We sell amplifiers, cables and motors to builders of small machines, mostly through our web shop. We need a rotary AC servo motor with a built-in absolute encoder to go with our 50 W amplifier.

1. Volume is 100,000 a year, at a works cost of no more than 45 US dollars.
2. The maker builds small electric motors. Its dies and moulds can take one slide each, and it can give each motor 15 minutes of hand work.
3. Output is 50 W: 0.16 N·m continuous, 0.56 N·m peak, 6,000 rpm top speed. The amplifier gives three phases, 200 V class, 0.9 A continuous and 3.2 A peak. No holding brake.
4. Customers' machines have a 30 H7 bore and two M4 screws on a 46 mm circle. Their couplings need a plain 8 h6 shaft that ends 25 mm from the mounting face.
5. The shaft end must carry 88 N sideways and 59 N pushing inward.
6. Behind the mounting face: at most 75 mm long and 46 mm wide; the sockets may stand higher on one side. Mass at most 0.4 kg, as many of these motors ride on moving axes.
7. Position to 22 bits a turn, with turns still counted when the power is off. The amplifier supplies 5 V, a 3.6 V battery and an RS-485 pair.
8. It must take our cables. Power plug: four 1.0 mm contacts at 3.4 mm pitch, the earth one set 2.4 mm out of line; shroud 15.4 x 8.4 mm; four M2 screws on 21 x 12 mm. Encoder plug: nine 1.1 mm contacts on a 2.4 mm grid; shroud 19.4 x 12.4 mm; two M2 screws 13.6 mm apart. Earth connects first.
9. IP65 with both plugs on, except where the shaft leaves.
10. Continuous torque all day in 40 °C air, bolted to a metal plate.
11. Fewer returns: contacts arrive clean and straight, no plug fits the wrong way round, a curious customer can't loosen the motor by accident, and any cover goes back only one way.

**Design reasoning**

## What the loads ask for

The side load sets the bearings. I put the front bearing's centre 1.7 mm behind the mounting face and the rear one's 33.2 mm further back. With 88 N at 25 mm, the front bearing carries 88 × 59.9 / 33.2 = 159 N and the rear one 71 N.

Torque sets the rotor. At 23 mm diameter and 17 mm of core, 0.16 N·m is a shear of 0.16 / (2π × 0.0115² × 0.017) = 11 kPa in the air gap. Magnets can give that without forced cooling.

Heat sets the housing. At about 6 ohms a phase, the copper loses 3 × 0.9² × 6 = 15 W when cold. At 100 °C its resistance is 31 % higher, which makes 19 W, and most of it has to leave through the customer's plate.

## Main choices

| Choice | Taken | Alternative at the brief's limits | Why it loses |
|---|---|---|---|
| Drive | direct | 3:1 gear | the motor must turn at 18,000 rpm, and only 8.6 mm of length is left for the gear |
| Winding | one coil a tooth, 12 slots, 10 poles | coils spanning several teeth | end turns of some 10 mm, against 3.3, make the body 80 mm long |
| Core | twelve segments, wound singly | one-piece core, needle-wound | a 1 mm needle lane between coils takes a quarter of coil sides that are only 2 mm wide |
| Castings | aluminium | zinc | about 28 cm³ at 3.9 g/cm³ more adds 110 g: 0.45 kg |
| Encoder | optical disc | magnet and one sensor chip on the axis | such chips give some 14 to 18 bits, not 22 |

At 45 dollars there is no room to mill the housings from solid, so they are cast. A moulded frame would be cheaper still. But 19 W has to travel about 11.5 mm along some 420 mm² of frame. Aluminium at 100 W/m·K needs about 5 K for that; filled plastic conducts some three hundred times worse.

## 66.4 mm, end to end

Flange 5, frame 28.4, rear bracket 7.5, gasket gap 0.8, encoder cover 24.7. The front bearing reaches 1.3 mm into the mounting pilot, which saves length and shortens the shaft's overhang.

The frame is 40.2 mm square, and two corners are notched for the heads of the M4 mounting screws. The two tie screws use the other corners. They are M3 x 40 and have 4.3 mm of thread in the flange.

## Winding without loose leads

Each segment is 34 sheets of 0.5 mm steel, locked by dimples. It carries an insulator at each end, two film liners and 68 turns of 0.224 mm wire. The segments close on a mandrel, are laser-welded, and the frame is shrunk over them.

Twenty-four coil ends would use up the hand work. They end on pins instead, and a ring-shaped board joins them in star. Three cranked wires serve as the phase contacts: one end meets the plug and the other is soldered to that board. Resin then covers the winding, the board and the soldered joints.

The estimate, still to be tested, is 0.178 N·m at 0.9 A and 0.63 N·m at 3.2 A. End effects and iron loss take about 7 %, leaving 0.166 and 0.59 N·m. No loss for warm magnets is in that: at 80 °C they give some 7 % less, so 0.154 and 0.55 N·m, both short. The core must grow from 17 to some 19 mm, for which there is length.

## A rotor that assembles from the rear

Behind its 10 mm collar the shaft only steps down, so bearing, core and second bearing all go on from one end. The core's hubs touch both inner rings and set their spacing.

- **Shaft:** the worst section is the 7.53 mm core seat, just behind the front bearing. 71 N × 29.9 mm over 41.9 mm³ is 51 MPa. It reverses with every turn; even tripled for the step and the press fit, 153 MPa stays under the some 250 MPa that C45 bears in rotating bending.
- **Front bearing, 8 x 19 x 6:** with a rating near 2.2 kN, (2,200 / 159)³ gives 2,650 million turns, some 14,700 h at 3,000 rpm under the side load alone. A retaining ring takes the inward push.
- **Rear bearing, 6 x 19 x 6:** it slides in its seat, and a wave washer loads it with 20 N.
- **Magnets:** at 6,000 rpm each 1.58 g segment pulls outward with 0.00158 × 0.0105 × 628² = 6.5 N. On 95 mm² of adhesive that is 0.07 MPa, where structural adhesives hold several; a glass wrap backs it.

The running gap is 0.35 mm. Brass rings at both ends of the rotor are drilled for balance.

## Twenty-two bits without shims

The disc has 512 lines, each split 8,192 times: 4,194,304 counts, or 22 bits. A lamp with a lens shines through it on to a photodiode array that needs no scanning mask. The gap can therefore be 1.0 mm, and needs no shims. A ground 1:10 taper centres the hub. A ring magnet on the hub is there for counting turns on the battery. The interpolator, controller, turn counter and RS-485 driver aren't in the model yet.

## Sockets that survive the post and the customer

Soft hoods cover both sockets until the plugs go on. The earth contact stands 1 mm above the phases, so it makes first. The power key is 2.2 mm wide, too wide for the slots that a reversed plug would offer it.

Ears on the encoder cover bar the tie screws until the cover is off. A rib inside the cover meets a lug on the optics holder if the cover is turned round.

O-rings of 1 mm cord lie in 0.8 mm grooves at both frame joints. The 1 mm cover gasket closes to 0.8 mm, set by two feet. Each is squeezed by 20 %.

## Materials and processes

| Pieces | Material | Process | What it asks of the shape |
|---|---|---|---|
| Flange, frame, rear bracket | aluminium A380 | die-cast, then turned and drilled | draft; one slide, for the frame's socket well |
| Encoder cover, optics holder | PPS-GF40 | injection-moulded | draft; one slide, for the cover's socket |
| Power socket, coil insulators | PBT-GF30 V0 | injection-moulded | gate marks kept clear of neighbours |
| Core sheets | M400-50A steel | stamped | dimples, tongue and groove |
| Slot liners | PET film | die-cut, creased hot | straight folds |
| Shaft | steel C45 | turned, ground | centres at both ends |
| Rotor core, balance rings, encoder hub | free-cutting steel, brass, aluminium | turned | round sections |
| Phase contacts | brass C260 | wire-formed, gilded | one wire size |
| Earth and signal contacts | brass C260 | cold-headed, gilded | hexagon and collar formed from the wire |
| Gasket, socket seals | NBR | die-cut; encoder seal moulded | flat, or one flat side |
| Hoods | TPE | injection-moulded | stretch off the core |

Bearings, magnets, screws, O-rings, disc, lamp, detector and connectors are bought.

## Building and opening it

1. Wind and join the segments, shrink on the frame, fit wiring board and power socket, solder, test and pot.
2. Press the front bearing on the shaft by its inner ring, then into the flange by its outer ring, and fit the retaining ring. Then, with the shaft's tip on an anvil, press on the balanced rotor and the rear bearing. No pressing force passes through the balls.
3. Add frame and rear bracket, and tighten the tie screws.
4. Fit optics holder, disc and board, and align the zero to the poles.
5. Plug in the six encoder leads and close the cover. A spare loop lets the cover be held aside for this.

Two screws open the encoder. The potted winding can't be repaired.

## Check against the brief

| Need | Verdict |
|---|---|
| 45 dollars | not costed; the sum at 100,000 a year is due before release; casting and moulding to near shape, the wiring board, headed contacts and the shim-free encoder serve it |
| One slide a tool | met: frame and cover have one each |
| 15 minutes of hand work | to be tested |
| 0.16 and 0.56 N·m, 6,000 rpm | the estimate leaves only some 4 % over at continuous torque with cold magnets, and misses both torques at 80 °C; lengthen the core, then test |
| Mounting and shaft | met: 30 h7 pilot, 46 mm circle, 8 h6 shaft to 25 mm |
| 88 N and 59 N | shaft met, at 51 MPa; under both loads the front bearing's 0.56 × 159 + 1.6 × 59 = 183 N gives some 9,600 h at 3,000 rpm, to be tested; the buyer must name the life needed |
| 75 x 46 mm, 0.4 kg | met: 66.4 x 41 mm, 0.34 kg |
| 22 bits, turns counted | not shown: 512 lines x 8,192 steps make 22 bits, but the board still needs its chips; accuracy, turn count and the alarm for its loss to be tested |
| Cables, earth first | met: contacts, shrouds and screws as given, earth leads by 1 mm |
| IP65 | to be tested |
| All day at 40 °C | to be tested |
| Clean contacts, one-way plugs and cover, barred screws | provided for; transit to be tested |

Weak spots that I accept:

- The shaft leaves through an open 0.25 mm gap, so splashing there must be kept off.
- A push above the washer's 20 N takes up the front bearing's axial play.

Two I don't accept. There is no temperature sensor, so overload protection rests with the amplifier: the buyer must confirm that it has this, or a sensor must go into the winding. And a flat or missing battery loses the turn count, and an axis that starts from a wrong count can run into someone. So the encoder board's firmware must mark the count as lost, and send an alarm with every position until homing has set a new count. While the alarm lasts, the amplifier is to be set to allow nothing but homing. Before release, a start after the battery has been pulled must prove both.

design.py (build123d, millimetres) builds the pieces and their assembly, and ends with product, the parts list, where each made piece names the folder of its shop programs. Its other words: bodies: what moves as one, the first standing still; joins: how the copies of a body hold; joints: a tree, each at 0 in the pose drawn; cables: drawn only; order: each copy with the way it comes from, and how far; show: about six seconds of the product at work; stands: false if it is held, hung or bolted down; mounted: what a wall, door or bench holds; in_place: wound, tied or threaded where it sits; carries: the load of its use; yearly: how many are made in a year; spec: the ratings, loads, sizes and flows of such a product; drives: what moves each axis; tolerances: datums, sizes and fits that matter, by piece. Part 1 of 2:

FILE: design.py
"""AC servo motor, 50 W, 200 V class, 40 mm flange, with a 22-bit absolute encoder."""

from math import cos, radians, sin, tan

from build123d import *


# Motor coordinates: Z runs out along the shaft from the mounting face, Y points up to the sockets.

# ---- Mounting face
FLANGE, FLANGE_T, FLANGE_R, FLANGE_EDGE = 40, 5, 2.5, 0.3
PILOT_D, PILOT_H = 29.99, 2.5  # 30 h7 pilot
BOLT_CIRCLE, BOLT_HOLE = 46, 4.5  # two M4 screws on a 46 circle
SHAFT_HOLE = 10.5
RECESS, RECESS_FLOOR = (22.7, 33.5), -3.4  # ring-shaped room for the front end of the winding
TIE, TIE_D, TIE_LENGTH = 17, 3, 40  # tie screws, this far from both centre lines
WASHER, LOCK_WASHER, EARTH_WASHER = (3.05, 6, 1), (3.1, 5.6, 1), (2.2, 4, 0.35)  # bore, outside, thickness
CAST_DRAFT, CORE_DRAFT, MOULD_DRAFT, FINE_DRAFT, SHUT_OFF_DRAFT, CAST_R = 2.2, 5, 1, 0.6, 3, 0.6
LEAD_IN = 0.3
PITCH = {2: 0.4, 2.5: 0.45, 3: 0.5}  # ISO metric coarse

# ---- Frame: aluminium, to lead the winding's 15 W to the flange
FRAME, FRAME_L, FRAME_R, FRAME_DRAFT = 40.2, 28.4, 2.6, 0.9
NOTCH, NOTCH_R = 12.2, 5.5  # room for the heads of the mounting screws
FRONT_BORE, REAR_BORE, SPIGOT_H, SPIGOT_PLAY = 35.2, 36, 1.6, 0.04
TIE_HOLE = 3.2
PIN_AT, PIN_D, PIN_L, PIN_SEAT, PIN_HOLE = (12.3, -17.5), 2, 6, 2.5, 2.1  # dowels that clock flange and bracket
CORD, GROOVE_W, GROOVE_DEPTH = 1, 1.5, 0.8  # O-rings in both end joints
FRONT_RING, REAR_RING = 35.5, 36.5  # their bores

# ---- Power socket
BLOCK_W, BLOCK_L, BLOCK_TOP, BLOCK_EDGE, BLOCK_BLEND = 27.5, 19.2, 22.9, 0.3, 0.4
POWER_PAD, POWER_PAD_H = (25.9, 17.6), 0.25
PLUG_SCREWS = (21, 12)
INSERT_D, INSERT_L = 3, 3  # M2 inserts for the plugs' screws
WIRE_INSERT_D, WIRE_INSERT_THREAD, WIRE_INSERT_HOLE = 2.5, 3.2, 3.9  # holding thread for a DIN 8140 insert: size, depth, depth of the hole
WELL, WELL_R, WELL_DEPTH, WELL_DRAFT, WELL_PLAY = (17.1, 12.5), 3, 2.6, 6, 0.15
WELL_TONGUE, WELL_TONGUE_AT = (12.5, 8), (1.7, 4.4)  # its part over the wiring board
GATE_ROOM = 0.7  # a flat on the socket keeps its gate mark off the well's front wall; the gap is filled with adhesive, under the seal
WINDOW, WINDOW_R, WINDOW_AT, WINDOW_DEPTH, WINDOW_DRAFT = (10.6, 8.6), 1.9, (1.7, 3.6), 12.5, 3  # way of the contacts into the frame, filled with resin
POWER_SHROUD, SHROUD_R, SHROUD_WALL, SHROUD_H = (15.4, 8.4), 2.2, 1.1, 5
POWER_KEY, SIGNAL_KEY = 2.2, 1.4  # the power key is too wide for the plug's slots for the barriers
POWER_PITCH, POWER_STAGGER, POWER_WIRE, POWER_NOSE, EARTH_NOSE = 3.4, 1.2, 1, 3.7, 4.7  # earth makes first and breaks last
CRANK_R, CRANK_BED, POWER_PLAY = 1, 0.3, 0.1  # each phase contact is a crank of wire, sealed into its hole and its groove with adhesive
TAIL_END, TAIL_GAP = 13.6, 0.1  # its tail ends this far over the axis, and this far behind the wiring board
EARTH_HEX, EARTH_SHANK, EARTH_SEAT, EARTH_POCKET = (3.2, 1.3), 3.6, (5, 0.2), (4.3, 1.6)  # across flats, M2 shank, spot face, room in the socket
BARRIER_T, BARRIER_H = 0.8, 2.4  # ribs between the contacts lengthen their creepage path
POWER_SEAL, POWER_SEAL_NOTCH, POWER_SEAL_T = (17.8, 14.4), (2, 1.8), 1  # notched at the plug's screws
SEAL_GRIP = 0.2  # each seal is stretched over its shroud, and stays there
HOOD_WALL, HOOD_EDGE, HOOD_GRIP, HOOD_RIM = 1.2, 2, 0.2, 1.1
POWER_PIP, SIGNAL_PIP = (8.8, 2.7), (12.4, 2.2)  # across, high

# ---- Rear bracket
BRACKET, BRACKET_T, BRACKET_TOP, BRACKET_STEM, LUG, LUG_T = 40.4, 7.5, 20.7, 24.8, 39.8, 5.3
POCKET_RADII, POCKET_DEPTH = (11.4, 16.4), 4.6
HOLDER_PILOT, HOLDER_PILOT_H, REAR_SHAFT_HOLE = 11, 1.2, 8  # the optics holder's pilot is bored with the bearing seat

# ---- Encoder cover
LENGTH = 66.4  # behind the mounting face
GASKET_T, GASKET_GAP = 1, 0.8
FOOT_AT = 19.8  # outside this radius a foot at each cover screw stands on the bracket and sets the gasket's squeeze
COVER, COVER_TOP, LOBE, LOBE_R, STEM, BARREL = 41, 21.3, 26.6, 3, 26.2, 40.8
COVER_CORNER, COVER_EDGE, COVER_LAND = 1, 0.5, (24.6, 22.2)
ONE_WAY_AT, ONE_WAY_W, ONE_WAY_RIB, ONE_WAY_LUG = 6.5, 1.6, 17.4, (18.8, 4)  # turned round, the cover's rib lands on the optics holder's lug
SHELF, SHELF_T = 17.9, 2.2  # carries the socket pad over the far corner
COVER_WALL, COVER_END = 2.2, 2.3
COVER_SCREWS, COVER_SCREW_LENGTH, COVER_HOLE, COVER_BOSS_R = (34.6, 19.8), 25, 2.7, 2.4
HEAD_POCKET_R, HEAD_POCKET_DEPTH = 3.2, 3.8
GUARD, GUARD_AT, GUARD_T = (19.9, 20.6), 4, 2.2  # ears that bar the tie screws while the cover is on
GUARD_STEP = 0.45  # the recess before each ear is sunk so far into the cover's wall
SIGNAL_PAD, SIGNAL_X, SIGNAL_BACK, SIGNAL_TOP = (27.4, 21.7), 3.6, 11.8, 22.9
SIGNAL_SEAL, SIGNAL_SEAL_R, SIGNAL_SEAL_T = (25.4, 18), 3.5, 0.8
BEAD_R, BEADS = 0.3, (0.4, 1.3)  # two sealing beads, this far in from the seal's edge
SIGNAL_SHROUD, SIGNAL_SCREWS, SIGNAL_BOSS_R, SIGNAL_BOSS_H = (19.4, 12.4), 13.6, 2.8, 3.2
SIGNAL_PITCH, SIGNAL_PIN = 2.4, (1.1, 1.7, 3, 5)  # contact: wire, collar, nose, shank
COLLAR_H, CONTACT_GRIP = 0.6, 0.01  # the grip is under the knurl of the shank, whose teeth hold the contact

# ---- Shaft and bearings
SHAFT_D, SHAFT_END, SHAFT_FREE = 7.996, 25, 21.5  # 8 h6 shaft
COLLAR_D, COLLAR_EDGE, RELIEF = 10, 0.4, (7.8, 1.8)  # the collar takes a push on the shaft to the front bearing; the grinding relief before it
CENTRE_D, END_THREAD = 4.2, (3, 6.5, 8)  # 60 degree centre; M3: size, thread depth, hole depth
FRONT_BEARING, FRONT_BEARING_Z = (8, 19, 6, 11.5), -4.7  # 698: bore, outside, width, inner ring
REAR_BEARING, REAR_BEARING_Z = (6, 19, 6, 10.2), -37.9  # 626
BEARING_GRIP, NECK_D, TAIL_D = 0.006, 7.3, 5.6
SEAT_RELIEF, FRONT_SEAT_D, REAR_SEAT_D = 3.2, 18.99, 19.01  # M7 holds the front bearing, the rear one slides in H7
CLIP_GROOVE, CLIP_GROOVE_W, CLIP_T = 20, 1.1, 1  # DIN 472 ring for a 19 bore
WAVE, WAVE_T, WAVE_GAP, WAVE_PRESS = (14.8, 18.6), 0.2, 1, 0.04
HUB_SEAT_D, HUB_SEAT_L, HUB_TAPER = 5.5, 4, 1 / 10  # a ground taper centres the encoder hub and drives it
TAIL_CENTRE_D, HUB_THREAD = 3, (2.5, 5.2, 6.2)

# ---- Stator: 12 slots, star; 68 turns of 0.224 wire a tooth, where 75 would lie; 6 ohms a phase, 0.18 N m an ampere
POLES, SHEETS, SHEET_T, STACK_FRONT = 12, 34, 0.5, -8
STATOR_D, STATOR_BORE = 36.06, 24  # the frame is shrunk on at 180 C, and presses the twelve joints shut
TOOTH_W, SHOE_W, SHOE_AT, YOKE_AT, SLOT_R = 2.8, 5.1, 12.7, 15.7, 0.3
TONGUE_R, TONGUE_AT, TONGUE_PLAY, WELD_SHEETS = 0.4, 17.1, 0.02, (9, 24)
KEYWAY, KEY_L, KEY_Z = (2.1, 0.5), 4, -20.5  # a pin through the frame clocks the core, by the groove in the back of its top pole
DIMPLE_D, DIMPLE_H, DIMPLE_AT = 1.2, 0.25, 14.2
DOWEL_D, DOWEL_L, DOWEL_AT = 1, 1.4, 16.3
LINER_T, LINER_R, LINER_LEG, LINER_LIP, LINER_PLAY = 0.125, 0.2, 3.68, 1.4, 0.01
LINER_LAP = 1.5  # the liners stand out of the core by this much, and lie on the flanks of the insulators' bridges
BOBBIN_WALL, BOBBIN_H, BOBBIN_W, BOARD_SEAT_T = 0.8, 3.4, 5.8, 1.2
END_TURN, HEAD_W, WIRE_D = 1.8, 6.4, 0.266  # the wire over its grade 2 enamel
TERMINAL_D, TERMINAL_L, TERMINAL_AT, TERMINAL_DEPTH = 0.6, 3.5, (11.9, 1.6), 1.5
TERMINAL_GRIP = 0.005  # under the knurl of the pin, whose teeth hold it
TERMINAL_BLOCK, TERMINAL_LEVELS = (1.6, 5.2), (1.1, 3, 3.6)  # behind the core: underside and top of the block, seat of the wiring board
RING_BOARD, RING_BOARD_T, TERMINAL_HOLE, RING_BOARD_FLAT = (21.4, 35.8), 0.8, 0.9, 17.2
RESIN_NOSE, RESIN_GAP, RESIN_BORE = (33.2, -3.8), 0.2, 20.6  # its front end; its gap to both spigots; its rear bore, which the rear bearing passes

# ---- Rotor: 10 poles
MAGNETS, ROTOR_D, ROTOR_L = 10, 23, 18
CORE_BORE, CORE_GRIP, CORE_HUB = 7.5, 0.028, 10  # the core's hubs carry the balance rings, and bear on the inner rings of both bearings
MAGNET_T, MAGNET_ARC, WRAP_T = 2, 32, 0.15
BALANCE_D, BALANCE_T, BALANCE_GRIP = 18, 1.2, 0.04  # end rings, the front one clear of the retaining ring; the balancing machine drills them as each rotor needs

# ---- Encoder: 512 lines of 0.12 pitch, each split in 8192
HUB_GAP, HUB_D, HUB_L, HUB_FLANGE, HUB_FLANGE_T, HUB_SEAT_AT = 1.9, 9, 9.6, 14.6, 1.1, 5.6
HUB_HOLE, HUB_SOCKET = 2.7, 4.4
HUB_DRAW = 0.15  # its taper is bored tight: the screw draws the hub so far up the shaft, into its place
HUB_NOSE = 0.9  # this chamfer keeps the hub clear of the optics holder's base
DISC_D, DISC_BORE, DISC_T, DISC_AT = 24, 11, 1, 7.8
DISC_PLAY = 0.3  # within it the disc's track is centred to 0.003 on the hub's taper, and then bonded
COUNT_MAGNET = (5, 8.9, 1.5)
HOLDER_D, HOLDER_BASE, HOLDER_H, HOLDER_RING = 36.1, 1.5, 12.6, (13, 14.3)  # leaves 1.0 between disc and detector: the lines keep 98 % of their contrast
HOLDER_FLAT = 17.3  # a flat on its rim keeps the gate mark 0.9 from the gasket
HOLDER_ROOT_R, HOLDER_BLEND_R = 0.7, 1  # where its walls meet the base, and each other
POST_RADIUS, POST_ANGLES, POST_D, POST_HOLE = 14.4, (30, 150, 270), 4, 2.2
PEG_ANGLE, PEG_D, PEG_H, PEG_HOLE = 330, 1.9, 1.5, 2
BOARD_PEG_D, BOARD_PEG_HOLE, BOARD_PEG_RADIUS = 1, 1.2, 13.65  # within this play the board is set to the disc's track
LAMP_ANGLE, LAMP_RADIUS, LAMP_AT = 210, 10, 4.5
LAMP_D, LAMP_H, LAMP_FLANGE, LAMP_TAB, LAMP_LEGS = 4.7, 4.5, (5.4, 0.5), 1, 2.54  # JEDEC TO-46
LAMP_POCKET, TOWER_D, TOWER_H, TUNNEL_W = 6, 8.2, 8, 3.6
LAMP_LEADS = (15.4, 1.8, 0.8)  # holes in the board: radius, spacing, size
BOARD_D, BOARD_FLAT, BOARD_T = 33.8, 14.6, 1
DETECTOR = (5, 5, 0.9)
HEADER_AT, HEADER, PLUG, PLUG_SEAT, PLUG_PITCH = (-3.6, 7.5), (8, 2.9, 4.25), (7, 1.9, 5), 1.3, 1
LOOP_AT, LEAD_BEND = (-2.5, -1), 2.3  # spare loop of the signal leads

# ---- Labels
WARNING_SIDE, WARNING_AT, LABEL_T = 15, (1.5, -19.9), 0.1
RATING, RATING_AT = (24, 20), (-3, -19.5)

# ---- Worked out
FRAME_Z = -FLANGE_T
BRACKET_Z = FRAME_Z - FRAME_L
HOLDER_Z = BRACKET_Z - BRACKET_T
COVER_Z = HOLDER_Z - GASKET_GAP
COVER_L = LENGTH + COVER_Z
HUB_Z, BOARD_Z = HOLDER_Z - HUB_GAP, HOLDER_Z - HOLDER_H
STACK_L = SHEETS * SHEET_T
STACK_MID, STACK_REAR = STACK_FRONT - STACK_L / 2, STACK_FRONT - STACK_L
RING_BOARD_Z = STACK_REAR - TERMINAL_LEVELS[2] - RING_BOARD_T
LINER_L = STACK_L + 2 * LINER_LAP
ROTOR_FRONT, ROTOR_REAR = STACK_MID + ROTOR_L / 2, STACK_MID - ROTOR_L / 2
SHAFT_FITS = (SHAFT_D, FRONT_BEARING[0] + BEARING_GRIP, CORE_BORE + CORE_GRIP, REAR_BEARING[0] + BEARING_GRIP)
POWER_X, POWER_TOP = (BLOCK_W - FRAME) / 2, BLOCK_TOP + POWER_PAD_H
REAR_SEAT_DEPTH = BRACKET_Z - REAR_BEARING_Z + WAVE_GAP
PIN_HOLE_DEPTH = PIN_L - PIN_SEAT + 0.5
HALF_SLOT = radians(180 / POLES)
POLE_ANGLES = [(k + 1) * 360 / POLES for k in range(POLES)]
TIE_SPOTS = [(-TIE, TIE), (TIE, -TIE)]
AXIS_HEIGHT = COVER / 2
BASE = (Align.CENTER, Align.CENTER, Align.MIN)
TOP = (Align.CENTER, Align.CENTER, Align.MAX)


def polar(radius, angle):
    return radius * cos(radians(angle)), radius * sin(radians(angle))


def grid(across, along):
    return [(sx * across / 2, sy * along / 2) for sx in (-1, 1) for sy in (-1, 1)]


BOLT_SPOTS = [polar(BOLT_CIRCLE / 2, angle) for angle in (45, 225)]
COVER_SPOTS = grid(*COVER_SCREWS)[1:3]
POST_SPOTS = [polar(POST_RADIUS, angle) for angle in POST_ANGLES]
BOARD_PEGS = [polar(BOARD_PEG_RADIUS, angle) for angle in (0, 180)]
HOLDER_PEG, LAMP_SPOT = polar(POST_RADIUS, PEG_ANGLE), polar(LAMP_RADIUS, LAMP_ANGLE)
POWER_PINS = [((1.5 - k) * POWER_PITCH, POWER_STAGGER) for k in range(3)]  # U, V, W
EARTH_SPOT = (-1.5 * POWER_PITCH, -POWER_STAGGER)
TERMINAL_SPOTS = [(TERMINAL_AT[0], side * TERMINAL_AT[1]) for side in (-1, 1)]
SIGNAL_PINS = [(i * SIGNAL_PITCH, k * SIGNAL_PITCH) for i in (-1, 0, 1) for k in (-1, 0, 1)]
SIGNAL_INSERTS = [(side * SIGNAL_SCREWS / 2, 0) for side in (-1, 1)]


def socket_plane(x, height, z):
    """A socket's face: its z points up, its y toward the encoder."""
    return Plane(origin=(x, height, z), x_dir=(1, 0, 0), z_dir=(0, 1, 0))


POWER_FACE = socket_plane(POWER_X, POWER_TOP, BLOCK_L / 2 - FRAME_L)  # on the frame
SIGNAL_FACE = socket_plane(SIGNAL_X, SIGNAL_TOP, -SIGNAL_BACK)  # on the cover
SOCKET_Z = FRAME_Z + POWER_FACE.origin.Z
KEY_SPOT, KEY_TIP = (-POWER_X, SOCKET_Z - KEY_Z), STATOR_D / 2 - KEYWAY[1] + 0.1 - POWER_TOP  # on the power socket's face, and under it
EARTH_LEVEL = -WELL_DEPTH - EARTH_SEAT[1]


def drafted(outline, start, end, angle, plane=Plane.XY):
    """The outline at height start, extruded to height end, its walls leaning in by the draft angle."""
    way = 1 if end > start else -1
    with BuildPart() as prism:
        extrude(Pos(0, 0, start) * outline, abs(end - start), dir=(0, 0, way))
        walls = prism.faces().filter_by(lambda face: abs(face.normal_at().Z) < 0.5)
        draft(walls, Plane(origin=(0, 0, start), z_dir=(0, 0, way)), angle)
    return prism.part.moved(plane.location)


def disc(diameter, at=(0, 0)):
    with BuildSketch() as outline:
        with Locations(at):
            Circle(diameter / 2)
    return outline.sketch


def pad(size, radius, at=(0, 0), grow=0):
    with BuildSketch() as outline:
        with Locations(at):
            RectangleRounded(size[0] + 2 * grow, size[1] + 2 * grow, radius + grow)
    return outline.sketch


def section(*points):
    """Half of a turned section, from (radius, z) points."""
    with BuildSketch(Plane.XZ) as half:
        with BuildLine():
            Polyline(*points, close=True)
        make_face()
    return half.sketch


def tube(bore, outside, start, end):
    return section((bore / 2, start), (outside / 2, start), (outside / 2, end), (bore / 2, end))


def corners(outline):
    """The sharp corners of the sketch that is being built."""
    def sharp(vertex):
        a, b = [edge % end for edge in outline.edges() for end in (0, 1) if (edge @ end - vertex.center()).length < 1e-5]
        return a.cross(b).length > 0.01
    return outline.vertices().filter_by(sharp)


# ======================================================================== Housing

def flange_recess(cast=False):
    """The room round the bearing hub; its outer wall is cast with draft, and then bored."""
    inner, outer = [d / 2 for d in RECESS]
    mouth = -FLANGE_T - SPIGOT_H
    lean = tan(radians(CORE_DRAFT + 0.5))
    top, depth = mouth - 0.5, RECESS_FLOOR - mouth
    wall = [(outer - 0.15 - (depth + 0.5) * lean, RECESS_FLOOR), (outer - 0.15, top)] if cast else [(outer, RECESS_FLOOR), (outer, top)]
    with BuildPart() as recess:
        revolve(section((inner - 0.5 * lean, top), (inner + depth * lean, RECESS_FLOOR), *wall), Axis.Z)
        fillet(recess.edges().group_by(Axis.Z)[-1].filter_by(GeomType.CIRCLE).sort_by(SortBy.RADIUS)[:1 + cast], CAST_R)
    return recess.part


def groove_diameters(bore):
    """Inner and outer wall of a face O-ring's groove."""
    middle = bore + CORD + 0.2
    return middle - GROOVE_W, middle + GROOVE_W


def ring_groove(bore):
    return tube(*groove_diameters(bore), 0, GROOVE_DEPTH)


def dowel_hole():
    """Reamed for an m6 dowel, below z = 0."""
    r, drill, depth = PIN_D / 2, (PIN_D - 0.2) / 2, PIN_SEAT + 0.6
    with BuildPart() as hole:
        revolve(section((0, 0), (r, 0), (r, -PIN_SEAT), (drill, -PIN_SEAT), (drill, -depth), (0, -depth - drill * tan(radians(20)))), Axis.Z)
    return hole.part


def make_flange():
    pilot, spigot, seat = PILOT_D / 2, (FRONT_BORE - SPIGOT_PLAY) / 2, FRONT_SEAT_D / 2
    back, shoulder, c = -FLANGE_T - SPIGOT_H, FRONT_BEARING_Z + FRONT_BEARING[2], LEAD_IN
    with BuildPart() as flange:
        add(drafted(pad((FLANGE, FLANGE), FLANGE_R), 0, -FLANGE_T, CAST_DRAFT))
        chamfer(flange.edges().group_by(Axis.Z)[-1], FLANGE_EDGE)
        revolve(section((0, PILOT_H), (pilot - c, PILOT_H), (pilot, PILOT_H - c), (pilot, 0), (0, 0)), Axis.Z)
        revolve(section((0, -FLANGE_T), (spigot, -FLANGE_T), (spigot, back + c), (spigot - c, back), (0, back)), Axis.Z)
        add(flange_recess(), mode=Mode.SUBTRACT)
        # bearing seat; its shoulder is relieved, to bear on the outer ring only
        revolve(section((0, PILOT_H), (SHAFT_HOLE / 2, PILOT_H), (SHAFT_HOLE / 2, shoulder + c), (seat - SEAT_RELIEF / 2, shoulder + c), (seat - SEAT_RELIEF / 2, shoulder),
                        (seat, shoulder), (seat, back + c), (seat + c, back), (0, back)), Axis.Z, mode=Mode.SUBTRACT)
        revolve(tube(0, CLIP_GROOVE, FRONT_BEARING_Z, FRONT_BEARING_Z - CLIP_GROOVE_W), Axis.Z, mode=Mode.SUBTRACT)
        revolve(Pos(0, 0, -FLANGE_T) * ring_groove(FRONT_RING), Axis.Z, mode=Mode.SUBTRACT)
        with Locations(*BOLT_SPOTS):
            Hole(BOLT_HOLE / 2)
        with Locations(*TIE_SPOTS):
            Hole(TIE_D / 2)
        with Locations(Location((*PIN_AT, -FLANGE_T), (180, 0, 0))):
            add(dowel_hole(), mode=Mode.SUBTRACT)
    return flange.part


def frame_outline(width, notch):
    """A square, round at the tie screws and notched behind the mounting holes."""
    with BuildSketch() as outline:
        RectangleRounded(width, width, FRAME_R)
        with Locations((notch + 10, notch + 10), (-notch - 10, -notch - 10)):
            RectangleRounded(20, 20, NOTCH_R, mode=Mode.SUBTRACT)
        fillet(corners(outline), 0.5)
    return outline.sketch


def well_outline(grow=0):
    with BuildSketch() as outline:
        add([pad(WELL, WELL_R, grow=grow), pad(WELL_TONGUE, SHROUD_R, WELL_TONGUE_AT, grow)])
    return outline.sketch


def frame_well():
    """Seat of the power socket, and the window under it."""
    return [drafted(well_outline(), 0, -WELL_DEPTH, WELL_DRAFT, POWER_FACE),
            drafted(pad(WINDOW, WINDOW_R, WINDOW_AT), -WELL_DEPTH, -WINDOW_DEPTH, WINDOW_DRAFT, POWER_FACE)]


def socket_block():
    """The block under the power socket, rounded on top."""
    with BuildSketch() as outline:
        with Locations((POWER_X, BLOCK_TOP)):
            Rectangle(BLOCK_W, 7, align=(Align.CENTER, Align.MAX))
    with BuildPart() as block:
        add(drafted(outline.sketch, -FRAME_L, BLOCK_L - FRAME_L, FRAME_DRAFT))
        fillet(block.edges().filter_by(lambda edge: edge.center().Y > FRAME / 2 and edge.center().Z > 1 - FRAME_L), BLOCK_EDGE)
    return block.part


def block_blend():
    """The cove between the front of the block and the top of the frame."""
    r, lean = BLOCK_BLEND, BLOCK_L * tan(radians(FRAME_DRAFT))
    with BuildPart() as cove:
        with BuildSketch(Plane.YZ.offset(FRAME_R - FRAME / 2)):
            with Locations((FRAME / 2 - lean, BLOCK_L - FRAME_L)):
                Rectangle(2 * r, 2 * r)
                with Locations((r - 0.01, r)):
                    Circle(r, mode=Mode.SUBTRACT)
        extrude(amount=BLOCK_W - FRAME_R - lean - BLOCK_EDGE)
    return cove.part


def frame_blank():
    """The frame without its bore and its holes."""
    with BuildPart() as frame:
        add(drafted(frame_outline(FRAME, NOTCH), -FRAME_L, 0, FRAME_DRAFT))
        add([socket_block(), block_blend()])
        add(drafted(pad(POWER_PAD, 0.5), -1, 0, 3, POWER_FACE))
        add(frame_well(), mode=Mode.SUBTRACT)
    return frame.part


def frame_bore():
    """The stator seats on the step between the two bores."""
    front, rear, step, c = FRONT_BORE / 2, REAR_BORE / 2, STACK_FRONT - FRAME_Z, LEAD_IN
    return [(rear + c, -FRAME_L), (rear, c - FRAME_L), (rear, step), (front, step), (front, -c), (front + c, 0)]


def make_frame():
    with BuildPart() as frame:
        add(frame_blank())
        revolve(section((0, -FRAME_L), *frame_bore(), (0, 0)), Axis.Z, mode=Mode.SUBTRACT)
        with Locations(*TIE_SPOTS):
            Hole(TIE_HOLE / 2)
        with Locations(Pos(*PIN_AT), Location((*PIN_AT, -FRAME_L), (180, 0, 0))):
            Cylinder(PIN_HOLE / 2, PIN_HOLE_DEPTH, align=TOP, mode=Mode.SUBTRACT)
        with Locations(POWER_FACE), Locations(*grid(*PLUG_SCREWS)):
            Cylinder(WIRE_INSERT_D / 2, WIRE_INSERT_THREAD, align=TOP, mode=Mode.SUBTRACT)
            Cylinder((WIRE_INSERT_D - PITCH[2]) / 2, WIRE_INSERT_HOLE, align=TOP, mode=Mode.SUBTRACT)
        with Locations(POWER_FACE), Locations((*EARTH_SPOT, EARTH_LEVEL)):
            Cylinder(EARTH_SEAT[0] / 2, EARTH_SEAT[1], align=BASE, mode=Mode.SUBTRACT)
            add(tapped_hole(*EARTH_THREAD), mode=Mode.SUBTRACT)
        with Locations(POWER_FACE), Locations(KEY_SPOT):
            Cylinder(PIN_D / 2, -KEY_TIP, align=TOP, mode=Mode.SUBTRACT)
    return frame.part


def cross_outline(width, top, stem, shelf=False, corner=0.7):
    """Outline of the encoder end: a barrel with a lobe on each side."""
    with BuildSketch() as outline:
        Rectangle(width, LOBE)
        fillet(outline.vertices().filter_by(lambda v: v.X * v.Y < 0), LOBE_R)
        with Locations((0, (top - width / 2) / 2)):
            Rectangle(stem, top + width / 2)
        Circle((BARREL - COVER + width) / 2)
        if shelf:
            with Locations((0, top)):
                Rectangle(SHELF, SHELF_T, align=(Align.MIN, Align.MAX))
        fillet(corners(outline), corner)
    return outline.sketch


def bracket_plate():
    with BuildPart() as plate:
        add(drafted(cross_outline(BRACKET, BRACKET_TOP, BRACKET_STEM), 0, -BRACKET_T, CAST_DRAFT))
        add(drafted(frame_outline(LUG, NOTCH), 0, -LUG_T, CAST_DRAFT))
    return plate.part


def bracket_pocket():
    """The cored ring round the bearing boss, less the screw bosses that bridge it."""
    inner, outer = POCKET_RADII
    with BuildPart() as pocket:
        add(drafted(disc(2 * outer), SPIGOT_H + 0.5, -POCKET_DEPTH, CORE_DRAFT - 1))
        add(drafted(disc(2 * inner), SPIGOT_H + 0.5, -POCKET_DEPTH, 1 - CORE_DRAFT), mode=Mode.SUBTRACT)
        fillet(pocket.edges().group_by(Axis.Z)[0], CAST_R)
        for angle, top in [*((a, 0) for a in POST_ANGLES), (PEG_ANGLE, -3.5)]:
            rib = drafted(pad((8, 4.4), 1, ((inner + outer) / 2, 0)), top, -POCKET_DEPTH, 1 - CORE_DRAFT)
            add(rib.rotate(Axis.Z, angle), mode=Mode.SUBTRACT)
    return pocket.part


COVER_THREAD, POST_THREAD, EARTH_THREAD = (2.5, 4.4, 5.2), (2, 5.4, 6.1), (2, 4, 4.6)  # size, thread depth, hole depth


def tapped_hole(size, thread, depth):
    """A blind tapped hole below z = 0."""
    core = (size - PITCH[size]) / 2
    with BuildPart() as hole:
        revolve(section((0, 0), (size / 2, 0), (size / 2, -thread), (core, -thread), (core, -depth), (0, -depth - core * tan(radians(20)))), Axis.Z)
    return hole.part


def make_rear_bracket():
    spigot, seat, pilot, c = (REAR_BORE - SPIGOT_PLAY) / 2, REAR_SEAT_D / 2, HOLDER_PILOT / 2, LEAD_IN
    with BuildPart() as bracket:
        add(bracket_plate())
        revolve(section((0, 0), (spigot, 0), (spigot, SPIGOT_H - c), (spigot - c, SPIGOT_H), (0, SPIGOT_H)), Axis.Z)
        add(bracket_pocket(), mode=Mode.SUBTRACT)
        revolve(section((0, SPIGOT_H), (seat + c, SPIGOT_H), (seat, SPIGOT_H - c), (seat, -REAR_SEAT_DEPTH), (pilot, -REAR_SEAT_DEPTH),
                        (pilot, c - BRACKET_T), (pilot + c, -BRACKET_T), (0, -BRACKET_T)), Axis.Z, mode=Mode.SUBTRACT)
        revolve(Pos(0, 0, -GROOVE_DEPTH) * ring_groove(REAR_RING), Axis.Z, mode=Mode.SUBTRACT)
        with Locations(*TIE_SPOTS):
            Hole(TIE_HOLE / 2)
        with Locations(PIN_AT):
            add(dowel_hole(), mode=Mode.SUBTRACT)
        with Locations((*HOLDER_PEG, -BRACKET_T)):
            Cylinder(PEG_HOLE / 2, PEG_H + 0.5, align=BASE, mode=Mode.SUBTRACT)
        for spots, thread in ((COVER_SPOTS, COVER_THREAD), (POST_SPOTS, POST_THREAD)):
            with Locations(*[Location((*spot, -BRACKET_T), (180, 0, 0)) for spot in spots]):
                add(tapped_hole(*thread), mode=Mode.SUBTRACT)
    return bracket.part


def cover_inside():
    with BuildSketch() as outline:
        Circle(BARREL / 2 - COVER_WALL)
        with Locations((0, (COVER_TOP - COVER / 2) / 2)):
            RectangleRounded(STEM - 2 * COVER_WALL - 0.4, COVER_TOP + COVER / 2 - 2 * COVER_WALL, 1.5)
        with PolarLocations(0, 2):
            RectangleRounded(COVER / 2 - COVER_WALL, LOBE / 2 - COVER_WALL, 1.2, align=Align.MIN)
        with Locations(*COVER_SPOTS):
            Circle(COVER_BOSS_R, mode=Mode.SUBTRACT)
        fillet(corners(outline), 0.8)
        add(pad((ONE_WAY_W, 4), 0.5, (-ONE_WAY_AT, -ONE_WAY_RIB - 2)), mode=Mode.SUBTRACT)
    return outline.sketch


def cover_room():
    """The hollow of the cover; it steps in under the pockets of the screw heads."""
    floor = COVER_END - COVER_L
    with BuildPart() as room:
        add(drafted(cover_inside(), 0, floor, MOULD_DRAFT))
        for spot in grid(*COVER_SCREWS):
            add(drafted(disc(2 * (HEAD_POCKET_R + COVER_END), spot), floor + HEAD_POCKET_DEPTH, floor, -MOULD_DRAFT), mode=Mode.SUBTRACT)
    return room.part


def cover_recesses():
    """Room for the heads of the tie screws, in front of the guards. The mould's halves shut on each other in line with its walls."""
    with BuildSketch() as outline:
        with Locations((GUARD_STEP - STEM / 2, LOBE / 2 - GUARD_STEP)):
            Rectangle(10, 10, align=(Align.MAX, Align.MIN))
        Circle(BARREL / 2 - GUARD_STEP, mode=Mode.SUBTRACT)
        fillet(corners(outline), 0.7)
    recess = drafted(outline.sketch, 0, -GUARD_AT, SHUT_OFF_DRAFT)
    return [recess, recess.rotate(Axis.Z, 180)]


def cover_holes():
    """Each is cored from both ends."""
    return [drafted(disc(COVER_HOLE, spot), -COVER_L / 2, end, -FINE_DRAFT) for spot in COVER_SPOTS for end in (GASKET_GAP, -COVER_L)]


def cover_foot(spot, radius, at_radius):
    with BuildSketch() as outline:
        add(disc(2 * radius, spot))
        Circle(at_radius, mode=Mode.SUBTRACT)
    return outline.sketch


def shroud(size, key, key_at):
    """The wall round a socket's contacts, with a key on its front side."""
    with BuildPart() as wall:
        add(drafted(pad(size, SHROUD_R), 0, SHROUD_H, MOULD_DRAFT))
        chamfer(wall.edges().group_by(Axis.Z)[-1], LEAD_IN)
        add(drafted(pad(size, SHROUD_R, grow=-SHROUD_WALL), SHROUD_H, 0, MOULD_DRAFT), mode=Mode.SUBTRACT)
        add(drafted(pad((key, 1.6), 0.3, (key_at, SHROUD_WALL - size[1] / 2 + 0.2)), 0, SHROUD_H - 0.6, MOULD_DRAFT))
    return wall.part


def signal_holes():
    with BuildPart() as holes:
        with Locations(SIGNAL_FACE), Locations(*SIGNAL_PINS):
            Cylinder((SIGNAL_PIN[0] - CONTACT_GRIP) / 2, SIGNAL_PIN[3], align=TOP)
    return holes.part


def cover_guard():
    with BuildPart() as guard:
        add(drafted(pad((9, 9), 1.5, (4.5 - GUARD[0], GUARD[1] - 4.5)), 0, -GUARD_AT - GUARD_T, MOULD_DRAFT))
        fillet(guard.edges().group_by(Axis.Z)[0], COVER_EDGE)
    return guard.part


def make_encoder_cover():
    guard = cover_guard()
    with BuildPart() as cover:
        add(drafted(cross_outline(COVER, COVER_TOP, STEM, shelf=True, corner=COVER_CORNER), 0, -COVER_L, MOULD_DRAFT))
        fillet(cover.edges().group_by(Axis.Z)[0], COVER_EDGE)
        add([guard, guard.rotate(Axis.Z, 180).moved(Pos(0, GUARD[1] - GUARD[0], 0))])
        add(cover_recesses(), mode=Mode.SUBTRACT)
        add([drafted(cover_foot(spot, COVER_BOSS_R + 0.2, FOOT_AT), 0, GASKET_GAP, MOULD_DRAFT) for spot in COVER_SPOTS])
        for x, y in grid(COVER_SCREWS[0] + 10 - 2 * HEAD_POCKET_R, COVER_SCREWS[1] + 10 - 2 * HEAD_POCKET_R):
            add(drafted(pad((10, 10), HEAD_POCKET_R, (x, y)), -COVER_L, HEAD_POCKET_DEPTH - COVER_L, MOULD_DRAFT), mode=Mode.SUBTRACT)
        # the encoder socket, on a level land
        add(drafted(pad(COVER_LAND, 0.5, (-SIGNAL_X, 0)), -2.4, COVER_TOP + 0.05 - SIGNAL_TOP, MOULD_DRAFT, SIGNAL_FACE))
        add(drafted(pad(SIGNAL_PAD, 3.5), -2.4, 0, MOULD_DRAFT, SIGNAL_FACE))
        with Locations(SIGNAL_FACE):
            add(shroud(SIGNAL_SHROUD, SIGNAL_KEY, 0))
        for spot in SIGNAL_INSERTS:
            add(drafted(disc(2 * SIGNAL_BOSS_R, spot), 0, SIGNAL_BOSS_H, MOULD_DRAFT, SIGNAL_FACE))
        with Locations(SIGNAL_FACE.offset(SIGNAL_BOSS_H)), Locations(*SIGNAL_INSERTS):
            Cylinder(INSERT_D / 2, INSERT_L + 1, align=TOP, mode=Mode.SUBTRACT)
        add([cover_room(), signal_holes(), *cover_holes()], mode=Mode.SUBTRACT)
    return cover.part


def make_cover_gasket():
    with BuildPart() as gasket:
        with BuildSketch():
            add(cross_outline(BRACKET - 0.6, BRACKET_TOP - 0.3, BRACKET_STEM - 0.6))
            add([cover_inside(), *[cover_foot(spot, COVER_BOSS_R + 1, FOOT_AT - 0.2) for spot in COVER_SPOTS]], mode=Mode.SUBTRACT)
            with Locations(*COVER_SPOTS):
                Circle(COVER_HOLE / 2, mode=Mode.SUBTRACT)
        extrude(amount=GASKET_T / 2, both=True)
    return gasket.part


# ======================================================================== Sockets

def crank_path():
    """(y, z) of a phase contact: down through the socket, back under it, and down behind the wiring board."""
    run, reach = CRANK_BED - WELL_DEPTH - POWER_WIRE / 2, SOCKET_Z - RING_BOARD_Z + TAIL_GAP + POWER_WIRE / 2 - POWER_STAGGER
    return [(0, POWER_NOSE), (0, run), (reach, run), (reach, TAIL_END - POWER_TOP)]


def crank_groove():
    _, (_, run), (reach, _), _ = crank_path()
    r, bed = POWER_WIRE / 2, CRANK_BED - WELL_DEPTH
    with BuildPart() as groove:
        with BuildSketch(Plane.YZ):
            Polygon((0, -WELL_DEPTH), (reach + r, -WELL_DEPTH), (reach + r, bed), (CRANK_R, bed), (r, run + CRANK_R), (0, run + CRANK_R), align=None)
        extrude(amount=r + POWER_PLAY, both=True)
    return groove.part


def make_power_socket():
    with BuildSketch() as plate:
        add(well_outline(-WELL_PLAY))
        with Locations((0, -WELL[1] / 2)):
            Rectangle(WELL[0], 2 * GATE_ROOM, mode=Mode.SUBTRACT)
    with BuildPart() as socket:
        add(drafted(plate.sketch, 0, -WELL_DEPTH, WELL_DRAFT))
        add(shroud(POWER_SHROUD, POWER_KEY, POWER_PITCH))
        for k in (-1, 0, 1):
            add(drafted(pad((BARRIER_T, POWER_SHROUD[1] - SHROUD_WALL), 0.2, (k * POWER_PITCH, 0)), 0, BARRIER_H, MOULD_DRAFT))
        with Locations(*POWER_PINS):
            Hole((POWER_WIRE + POWER_PLAY) / 2)
            add(crank_groove(), mode=Mode.SUBTRACT)
        # from below: room for the earth contact's hexagon and for the key pin
        with Locations(Location((*EARTH_SPOT, -WELL_DEPTH), (180, 0, 0))):
            CounterBoreHole(POWER_WIRE / 2 + 0.1, EARTH_POCKET[0] / 2, EARTH_POCKET[1], WELL_DEPTH)
        with Locations((*KEY_SPOT, -WELL_DEPTH)):
            Cylinder(PIN_D / 2 + 0.1, WELL_DEPTH + KEY_TIP + KEY_L + 0.2, align=BASE, mode=Mode.SUBTRACT)
    return socket.part


def make_power_contact():
    with BuildPart() as contact:
        with BuildLine(Plane.YZ):
            FilletPolyline(*crank_path(), radius=CRANK_R)
        with BuildSketch(Plane.XY.offset(POWER_NOSE)):
            Circle(POWER_WIRE / 2)
        sweep()
        chamfer([face.edge() for face in contact.faces().filter_by(GeomType.PLANE)], POWER_WIRE / 5)
    return contact.part


EARTH_BLANK = 2 - 0.65 * PITCH[2]
EARTH_TIP = EARTH_NOSE - EARTH_LEVEL - EARTH_WASHER[2]


def make_earth_contact():
    """A stud that screws into the frame; its hexagon bears on z = 0."""
    r, neck, c, run_out = POWER_WIRE / 2, EARTH_BLANK / 2, POWER_WIRE / 5, PITCH[2]
    with BuildPart() as stud:
        revolve(section((0, -EARTH_SHANK), (1 - c, -EARTH_SHANK), (1, c - EARTH_SHANK), (1, -run_out), (neck, -run_out), (neck, 0),
                        (r, 0), (r, EARTH_TIP - c), (r - c, EARTH_TIP), (0, EARTH_TIP)), Axis.Z)
        with BuildSketch():
            RegularPolygon(EARTH_HEX[0] / 2, 6, major_radius=False)
        extrude(amount=EARTH_HEX[1])
    return stud.part


def contact_profile(wire, collar, nose, shank):
    """A pin whose collar stands on z = 0."""
    r, tip, c = wire / 2, COLLAR_H + nose, wire / 5
    return [(0, -shank), (r - c, -shank), (r, c - shank), (r, 0), (collar / 2, 0), (collar / 2, COLLAR_H), (r, COLLAR_H), (r, tip - 2 * c), (r - c, tip), (0, tip)]


def make_signal_contact():
    with BuildPart() as pin:
        revolve(section(*contact_profile(*SIGNAL_PIN)), Axis.Z)
    return pin.part


def socket_seal(outline, shroud_size, thickness):
    """The seal that the plug presses on, drawn smaller than the shroud that stretches it."""
    with BuildPart() as seal:
        with BuildSketch():
            add(outline)
            add(pad(shroud_size, SHROUD_R, grow=-SEAL_GRIP), mode=Mode.SUBTRACT)
        extrude(amount=thickness)
    return seal.part


def make_power_seal():
    with BuildSketch() as outline:
        Rectangle(*POWER_SEAL)
        with GridLocations(*POWER_SEAL, 2, 2):
            Rectangle(2 * POWER_SEAL_NOTCH[0], 2 * POWER_SEAL_NOTCH[1], mode=Mode.SUBTRACT)
        fillet(outline.vertices(), 0.5)
    return socket_seal(outline.sketch, POWER_SHROUD, POWER_SEAL_T)


def make_signal_seal():
    with BuildPart() as seal:
        add(socket_seal(pad(SIGNAL_SEAL, SIGNAL_SEAL_R), SIGNAL_SHROUD, SIGNAL_SEAL_T))
        for inset in BEADS:
            with BuildSketch(Plane.XZ):
                with Locations((SIGNAL_SEAL[0] / 2 - inset, SIGNAL_SEAL_T)):
                    Circle(BEAD_R)
            sweep(path=(Pos(0, 0, SIGNAL_SEAL_T) * pad(SIGNAL_SEAL, SIGNAL_SEAL_R, grow=-inset)).wire())
    return seal.part


def hood(size, pip):
    """A soft shipping cap, drawn smaller than the shroud that stretches it; z = 0 is the socket's face."""
    top, skirt, height = SHROUD_H + HOOD_WALL, pip[0] / 2, pip[1]
    with BuildPart() as cap:
        add(drafted(pad(size, SHROUD_R, grow=HOOD_WALL), HOOD_RIM, top, MOULD_DRAFT))
        fillet(cap.edges().group_by(Axis.Z)[-1], HOOD_EDGE)
        with BuildSketch(Plane.XZ):
            with BuildLine():
                Spline((0, top + height), (0.42 * skirt, top + 0.62 * height), (skirt, top - 0.5), tangents=((1, 0), (1, -0.5)))
                Polyline((skirt, top - 0.5), (skirt, top - 0.9), (0, top - 0.9), (0, top + height))
            make_face()
        revolve(axis=Axis.Z)
        add(drafted(pad(size, SHROUD_R, grow=-HOOD_GRIP), 0, SHROUD_H, MOULD_DRAFT), mode=Mode.SUBTRACT)
        fillet(cap.edges().filter_by_position(Axis.Z, SHROUD_H - 0.01, SHROUD_H + 0.01), 0.5)
    return cap.part


def make_power_hood():
    return hood(POWER_SHROUD, POWER_PIP)


def make_signal_hood():
    return hood(SIGNAL_SHROUD, SIGNAL_PIP)


def warning_outline():
    return [polar(WARNING_SIDE / 3 ** 0.5, angle) for angle in (90, 210, 330)]


def make_warning_label():
    with BuildPart() as label:
        with BuildSketch() as outline:
            Polygon(*warning_outline(), align=None)
            fillet(outline.vertices(), 0.4)
        extrude(amount=LABEL_T)
    return label.part


def make_rating_label():
    with BuildPart() as label:
        extrude(pad(RATING, 1), LABEL_T)
    return label.part


# ======================================================================== Rotor

def taper_radius(depth):
    """Of the encoder's taper, so far behind the face of the hub."""
    return (HUB_SEAT_D - depth * HUB_TAPER) / 2


def shaft_profile():
    """(radius, z) from the tip to the encoder end. All behind the collar steps down, so that bearing and core go on from the rear."""
    out, front, core, rear = [d / 2 for d in SHAFT_FITS]
    collar, neck, relief, step, c = COLLAR_D / 2, NECK_D / 2, RELIEF[0] / 2, SHAFT_END - SHAFT_FREE, LEAD_IN
    front_face, rear_face = FRONT_BEARING_Z + FRONT_BEARING[2], REAR_BEARING_Z + REAR_BEARING[2]
    return [(out - 0.5, SHAFT_END), (out, SHAFT_END - 0.5), (out, step + RELIEF[1]), (relief, step + RELIEF[1] - 0.5), (relief, step),
            (collar - COLLAR_EDGE, step), (collar, step - COLLAR_EDGE), (collar, front_face),
            (front, front_face), (front, FRONT_BEARING_Z + c), (core, FRONT_BEARING_Z - c), (core, ROTOR_REAR), (neck, ROTOR_REAR - 1),
            (neck, rear_face + 2 * c), (neck - c, rear_face + c), (rear, rear_face + c), (rear, REAR_BEARING_Z), (TAIL_D / 2, REAR_BEARING_Z - c),
            (TAIL_D / 2, HUB_Z + (TAIL_D - HUB_SEAT_D) / HUB_TAPER), (taper_radius(HUB_SEAT_L - c), HUB_Z - HUB_SEAT_L + c), (taper_radius(HUB_SEAT_L) - c, HUB_Z - HUB_SEAT_L)]


def make_shaft():
    tail = HUB_Z - HUB_SEAT_L
    with BuildPart() as shaft:
        revolve(section((0, SHAFT_END), *shaft_profile(), (0, tail)), Axis.Z)
        fillet(shaft.edges().filter_by_position(Axis.Z, SHAFT_END - SHAFT_FREE - 0.01, SHAFT_END - SHAFT_FREE + 0.01).sort_by(SortBy.RADIUS)[0], 0.2)
        for end, centre, thread in ((Pos(0, 0, SHAFT_END), CENTRE_D, END_THREAD), (Location((0, 0, tail), (180, 0, 0)), TAIL_CENTRE_D, HUB_THREAD)):
            with Locations(end):
                Cone(0, centre / 2, centre / 2 / tan(radians(30)), align=TOP, mode=Mode.SUBTRACT)
                add(tapped_hole(*thread), mode=Mode.SUBTRACT)
    return shaft.part


def core_profiles():
    """Outside from the front, and bore from the rear, as (radius, z). The front hub is bored clear of the shaft."""
    body, hub, bore, clear, c = ROTOR_D / 2 - MAGNET_T, (CORE_HUB + BALANCE_GRIP) / 2, CORE_BORE / 2, FRONT_BEARING[0] / 2, 0.2
    front, rear = FRONT_BEARING_Z, REAR_BEARING_Z + REAR_BEARING[2]
    outside = [(hub - c, front), (hub, front - c), (hub, ROTOR_FRONT), (body - c, ROTOR_FRONT), (body, ROTOR_FRONT - c),
               (body, ROTOR_REAR + c), (body - c, ROTOR_REAR), (hub, ROTOR_REAR), (hub, rear + c), (hub - c, rear)]
    return outside, [(bore, rear), (bore, ROTOR_FRONT - 0.6), (clear, ROTOR_FRONT), (clear, front)]


def make_rotor_core():
    outside, bore = core_profiles()
    with BuildPart() as core:
        revolve(section(*outside, *bore), Axis.Z)
    return core.part


def balance_profiles():
    """Outside and bore, as (radius, z) from the face without a lead-in."""
    r, bore, c = BALANCE_D / 2, CORE_HUB / 2, 0.2
    return [(r - c, 0), (r, c), (r, BALANCE_T - c), (r - c, BALANCE_T)], [(bore + c, BALANCE_T), (bore, BALANCE_T - c), (bore, 0)]


def make_balance_ring():
    rim, bore = balance_profiles()
    with BuildPart() as ring:
        revolve(section(*rim, *bore), Axis.Z)
    return ring.part


def make_magnet():
    """An arc segment about the x axis; its edges are thinned against cogging."""
    with BuildPart() as magnet:
        revolve(Rot(0, 0, -MAGNET_ARC / 2) * tube(ROTOR_D - 2 * MAGNET_T, ROTOR_D, 0, ROTOR_L), Axis.Z, MAGNET_ARC)
        chamfer(magnet.edges().filter_by(Axis.Z).group_by(Axis.X)[-1], 0.5)
    return magnet.part


def make_magnet_wrap():
    with BuildPart() as wrap:
        revolve(tube(ROTOR_D, ROTOR_D + 2 * WRAP_T, 0, ROTOR_L), Axis.Z)
    return wrap.part


def inner_ring(bore, outside, width, land):
    with BuildPart() as ring:
        revolve(tube(bore, land, 0, width), Axis.Z)
        chamfer(ring.edges().filter_by(GeomType.CIRCLE).group_by(SortBy.RADIUS)[0], 0.2)
        with Locations((0, 0, width / 2)):
            Torus(land / 2 + 0.9, 1.52, mode=Mode.SUBTRACT)  # raceway
    return ring.part

def outer_ring(bore, outside, width, land):
    """With its balls and shields, which lie back from the faces."""
    with BuildPart() as ring:
        revolve(tube(outside - 3.2, outside, 0, width), Axis.Z)
        chamfer(ring.edges().filter_by(GeomType.CIRCLE).group_by(SortBy.RADIUS)[-1], LEAD_IN)
        revolve(tube(land + 0.5, outside - 3.2, LEAD_IN, width - LEAD_IN), Axis.Z)
        with Locations((0, 0, width / 2)):
            Torus(land / 2 + 0.9, 1.5)
    return ring.part


def make_front_inner_ring():
    return inner_ring(*FRONT_BEARING)


def make_front_outer_ring():
    return outer_ring(*FRONT_BEARING)


def make_rear_inner_ring():
    return inner_ring(*REAR_BEARING)


def make_rear_outer_ring():
    return outer_ring(*REAR_BEARING)


def make_retaining_ring():
    with BuildPart() as ring:
        with BuildSketch():
            Circle(CLIP_GROOVE / 2)
            with Locations((0.45, 0)):
                Circle(CLIP_GROOVE / 2 - 1.75, mode=Mode.SUBTRACT)
            with Locations(polar(CLIP_GROOVE / 2 - 2.2, 28), polar(CLIP_GROOVE / 2 - 2.2, -28)):
                Circle(1.7)
                Circle(0.8, mode=Mode.SUBTRACT)
            Polygon((0, 0), polar(14, -17), polar(14, 17), align=None, mode=Mode.SUBTRACT)
        extrude(amount=CLIP_T)
    return ring.part


def make_wave_washer():
    """Three waves about z = 0, as pressed into their gap."""
    rise, middle = (WAVE_GAP - WAVE_T) / 2 + WAVE_PRESS, sum(WAVE) / 4
    with BuildPart() as wave:
        for angle in range(0, 121, 10):
            with BuildSketch(Plane.XZ.rotated((0, 0, angle))):
                with Locations((middle, rise * cos(radians(3 * angle)))):
                    Rectangle((WAVE[1] - WAVE[0]) / 2, WAVE_T)
        loft()
    with BuildPart() as washer:
        with PolarLocations(0, 3):
            add(wave.part)
    return washer.part


# ======================================================================== Stator

def segment_outline():
    """One twelfth of the core, its tooth along x, with a tongue on one edge, a groove in the other and a keyway in its back."""
    edge = 180 / POLES
    with BuildSketch() as outline:
        Polygon((0, 0), polar(20, -edge), polar(20, edge), align=None)
        Circle(STATOR_D / 2, mode=Mode.INTERSECT)
        Circle(STATOR_BORE / 2, mode=Mode.SUBTRACT)
        with Locations(*[((SHOE_AT + YOKE_AT) / 2, side * (TOOTH_W / 2 + 3)) for side in (-1, 1)]):
            RectangleRounded(YOKE_AT - SHOE_AT, 6, SLOT_R, mode=Mode.SUBTRACT)
        with Locations(*[(SHOE_AT - 0.5, side * (SHOE_W / 2 + 1)) for side in (-1, 1)]):
            Rectangle(2, 2, mode=Mode.SUBTRACT)
        with Locations(polar(TONGUE_AT, edge)):
            Circle(TONGUE_R)
        with Locations(polar(TONGUE_AT, -edge)):
            Circle(TONGUE_R + TONGUE_PLAY, mode=Mode.SUBTRACT)
        add(pad((2 * KEYWAY[1], KEYWAY[0]), 0.2, (STATOR_D / 2, 0)), mode=Mode.SUBTRACT)
    return outline.sketch


def make_lamination():
    with BuildPart() as sheet:
        extrude(segment_outline(), SHEET_T)
        with Locations((DOWEL_AT, 0)):
            Hole(DOWEL_D / 2)
        # the half-sheared dimple that locks it to the next sheet
        with Locations((DIMPLE_AT, 0, SHEET_T)):
            Cylinder((DIMPLE_D + 0.01) / 2, DIMPLE_H, align=BASE)
        with Locations((DIMPLE_AT, 0)):
            Cylinder(DIMPLE_D / 2, DIMPLE_H, align=BASE, mode=Mode.SUBTRACT)
    return sheet.part


def cheek_plans(wall=BOBBIN_WALL):
    """Of an insulator's inner cheek, which follows the bore, and of its outer cheek, which is so thick."""
    with BuildSketch() as plans:
        Circle(YOKE_AT + wall)
        Circle(STATOR_BORE / 2, mode=Mode.SUBTRACT)
        Rectangle(STATOR_D, BOBBIN_W, align=(Align.MIN, Align.CENTER), mode=Mode.INTERSECT)
        with Locations((SHOE_AT, 0)):
            Rectangle(YOKE_AT - SHOE_AT, STATOR_D, align=(Align.MIN, Align.CENTER), mode=Mode.SUBTRACT)
    return plans.faces().sort_by(Axis.X)


def insulator_foot():
    return pad((1.2, 2.2), 0.4, (DOWEL_AT + 0.2, 0))


def terminal_block():
    return pad(TERMINAL_BLOCK, 0.3, (TERMINAL_AT[0], 0))


def dimple_relief():
    """Blind, so that the bridge stays closed under the wire."""
    return extrude(disc(DIMPLE_D + 0.2, (DIMPLE_AT, 0)), DIMPLE_H + 0.1, mode=Mode.PRIVATE)


def insulator_bridge():
    """What the coil is wound over, on the end of a tooth; and the foot with the peg for the core."""
    with BuildPart() as bridge:
        with Locations(((SHOE_AT + YOKE_AT) / 2, 0)):
            Box(YOKE_AT - SHOE_AT + 0.2, TOOTH_W, LINER_LAP, align=BASE)
        fillet(bridge.edges().filter_by(Axis.X).group_by(Axis.Z)[-1], 0.4)
        extrude(insulator_foot(), BOBBIN_WALL)
        add(dimple_relief(), mode=Mode.SUBTRACT)
        with Locations((DOWEL_AT, 0)):
            Cylinder(DOWEL_D / 2 + 0.01, DOWEL_L, align=TOP)
        chamfer(bridge.edges().group_by(Axis.Z)[0], 0.15)
    return bridge.part


def make_tooth_insulator():
    with BuildPart() as insulator:
        add(insulator_bridge())
        add([drafted(plan, 0, BOBBIN_H, FINE_DRAFT) for plan in cheek_plans()])
    return insulator.part


def make_terminal_insulator():
    """The rear one: its inner cheek carries the pins for both ends of the coil, and its outer cheek the wiring board."""
    (inner, outer), (under, top, seat) = cheek_plans(BOARD_SEAT_T), TERMINAL_LEVELS
    with BuildPart() as insulator:
        add([insulator_bridge(), drafted(outer, 0, seat, FINE_DRAFT)])
        extrude(inner, top)
        extrude(Pos(0, 0, under) * terminal_block(), top - under)
        with Locations(*[(*spot, top) for spot in TERMINAL_SPOTS]):
            Hole((TERMINAL_D - TERMINAL_GRIP) / 2, TERMINAL_DEPTH)
    return insulator.part


def make_terminal_pin():
    with BuildPart() as pin:
        Cylinder(TERMINAL_D / 2, TERMINAL_L, align=BASE)
        chamfer(pin.edges().filter_by(GeomType.CIRCLE), 0.1)
    return pin.part


def slot_line(x, inset):
    """The point at x that lies so far inside the middle of the slot."""
    return x, x * tan(HALF_SLOT) - inset / cos(HALF_SLOT)


def liner_path():
    """The middle of the film: its lip, along yoke, tooth and shoe, and its flap over the lip."""
    h = LINER_T / 2
    return [(YOKE_AT - LINER_LIP, LINER_LEG - h), (YOKE_AT - h, LINER_LEG - h), (YOKE_AT - h, TOOTH_W / 2 + h), (SHOE_AT + h, TOOTH_W / 2 + h),
            slot_line(SHOE_AT + h, h + LINER_PLAY), slot_line(YOKE_AT - LINER_T, h + LINER_PLAY)]


def make_slot_liner():
    """Film all round one side of a coil. Lip and flap are held open for winding; shut, they also part the coil from the next phase."""
    with BuildPart() as liner:
        with BuildSketch():
            with BuildLine():
                FilletPolyline(*liner_path(), radius=LINER_R + LINER_T / 2)
            trace(line_width=LINER_T)
        extrude(amount=LINER_L / 2, both=True)
    return liner.part


def coil_heads():
    """The end turns over both bridges, and behind them the two ends of the wire, wrapped round their pins."""
    _, top, seat = TERMINAL_LEVELS
    with BuildPart() as heads:
        with BuildSketch(Plane.YZ.offset(SHOE_AT)):
            RectangleRounded(HEAD_W, LINER_L + 2 * END_TURN, END_TURN - 0.4)
            Rectangle(HEAD_W, LINER_L, mode=Mode.SUBTRACT)
        extrude(amount=YOKE_AT - SHOE_AT)
        with BuildSketch(Plane.XY.offset(-STACK_L / 2 - seat)):
            with Locations(*TERMINAL_SPOTS):
                Circle(TERMINAL_D / 2 + WIRE_D)
                Rectangle(SHOE_AT + 0.3 - TERMINAL_AT[0], WIRE_D, align=(Align.MIN, Align.CENTER))
                Circle(TERMINAL_D / 2, mode=Mode.SUBTRACT)
        extrude(amount=seat - top)
    return heads.part


def make_coil():
    inner, outer, low, high, inset = SHOE_AT + LINER_T, YOKE_AT - LINER_T, TOOTH_W / 2 + LINER_T, LINER_LEG - LINER_T, LINER_T + LINER_PLAY
    with BuildPart() as coil:
        with BuildSketch() as sides:
            Polygon((inner, low), (outer, low), slot_line(outer, inset), slot_line(inner, inset), align=None)
            Rectangle(STATOR_D, 2 * high, mode=Mode.INTERSECT)
            fillet(sides.vertices(), LINER_R)
            mirror(about=Plane.XZ)
        extrude(amount=LINER_L / 2, both=True)
        add(coil_heads())
    return coil.part


def wire_spots():
    """The pins at the start and the finish of each coil."""
    return [[tuple(Vector(spot).rotate(Axis.Z, angle))[:2] for spot in TERMINAL_SPOTS] for angle in POLE_ANGLES]


def wiring_outline():
    """A ring; the flat, opposite the pads for the contacts, turns it the right way in the gripper."""
    with BuildSketch() as outline:
        Circle(RING_BOARD[1] / 2)
        Circle(RING_BOARD[0] / 2, mode=Mode.SUBTRACT)
        with Locations((0, -RING_BOARD_FLAT)):
            Rectangle(RING_BOARD[1], 2, align=(Align.CENTER, Align.MAX), mode=Mode.SUBTRACT)
    return outline.sketch


def make_wiring_board():
    with BuildPart() as board:
        extrude(wiring_outline(), RING_BOARD_T)
        with Locations(*[spot for pair in wire_spots() for spot in pair]):
            Hole(TERMINAL_HOLE / 2)
    return board.part


def pole_room():
    """What the two ends of a wound pole take up; z = 0 is the middle of the stack."""
    under, top, seat = TERMINAL_LEVELS
    with BuildPart() as room:
        add(coil_heads())
        for end, wall, heights in zip(TOOTH_ENDS, (BOBBIN_WALL, BOARD_SEAT_T), ((BOBBIN_H, BOBBIN_H), (top, seat))):
            for plan, height in zip((*cheek_plans(wall), insulator_foot()), (*heights, BOBBIN_WALL)):
                extrude(end * plan, height)
        extrude(TOOTH_ENDS[1] * Pos(0, 0, under) * terminal_block(), top - under)
        with Locations(*TERMINAL_PLACES):
            Cylinder(TERMINAL_D / 2, TERMINAL_L, align=BASE)
    return room.part


def slot_ring(radius):
    """A polygon with a side square to each tooth."""
    with BuildSketch() as outline:
        RegularPolygon(radius, POLES, major_radius=False, rotation=180 / POLES)
    return outline.sketch
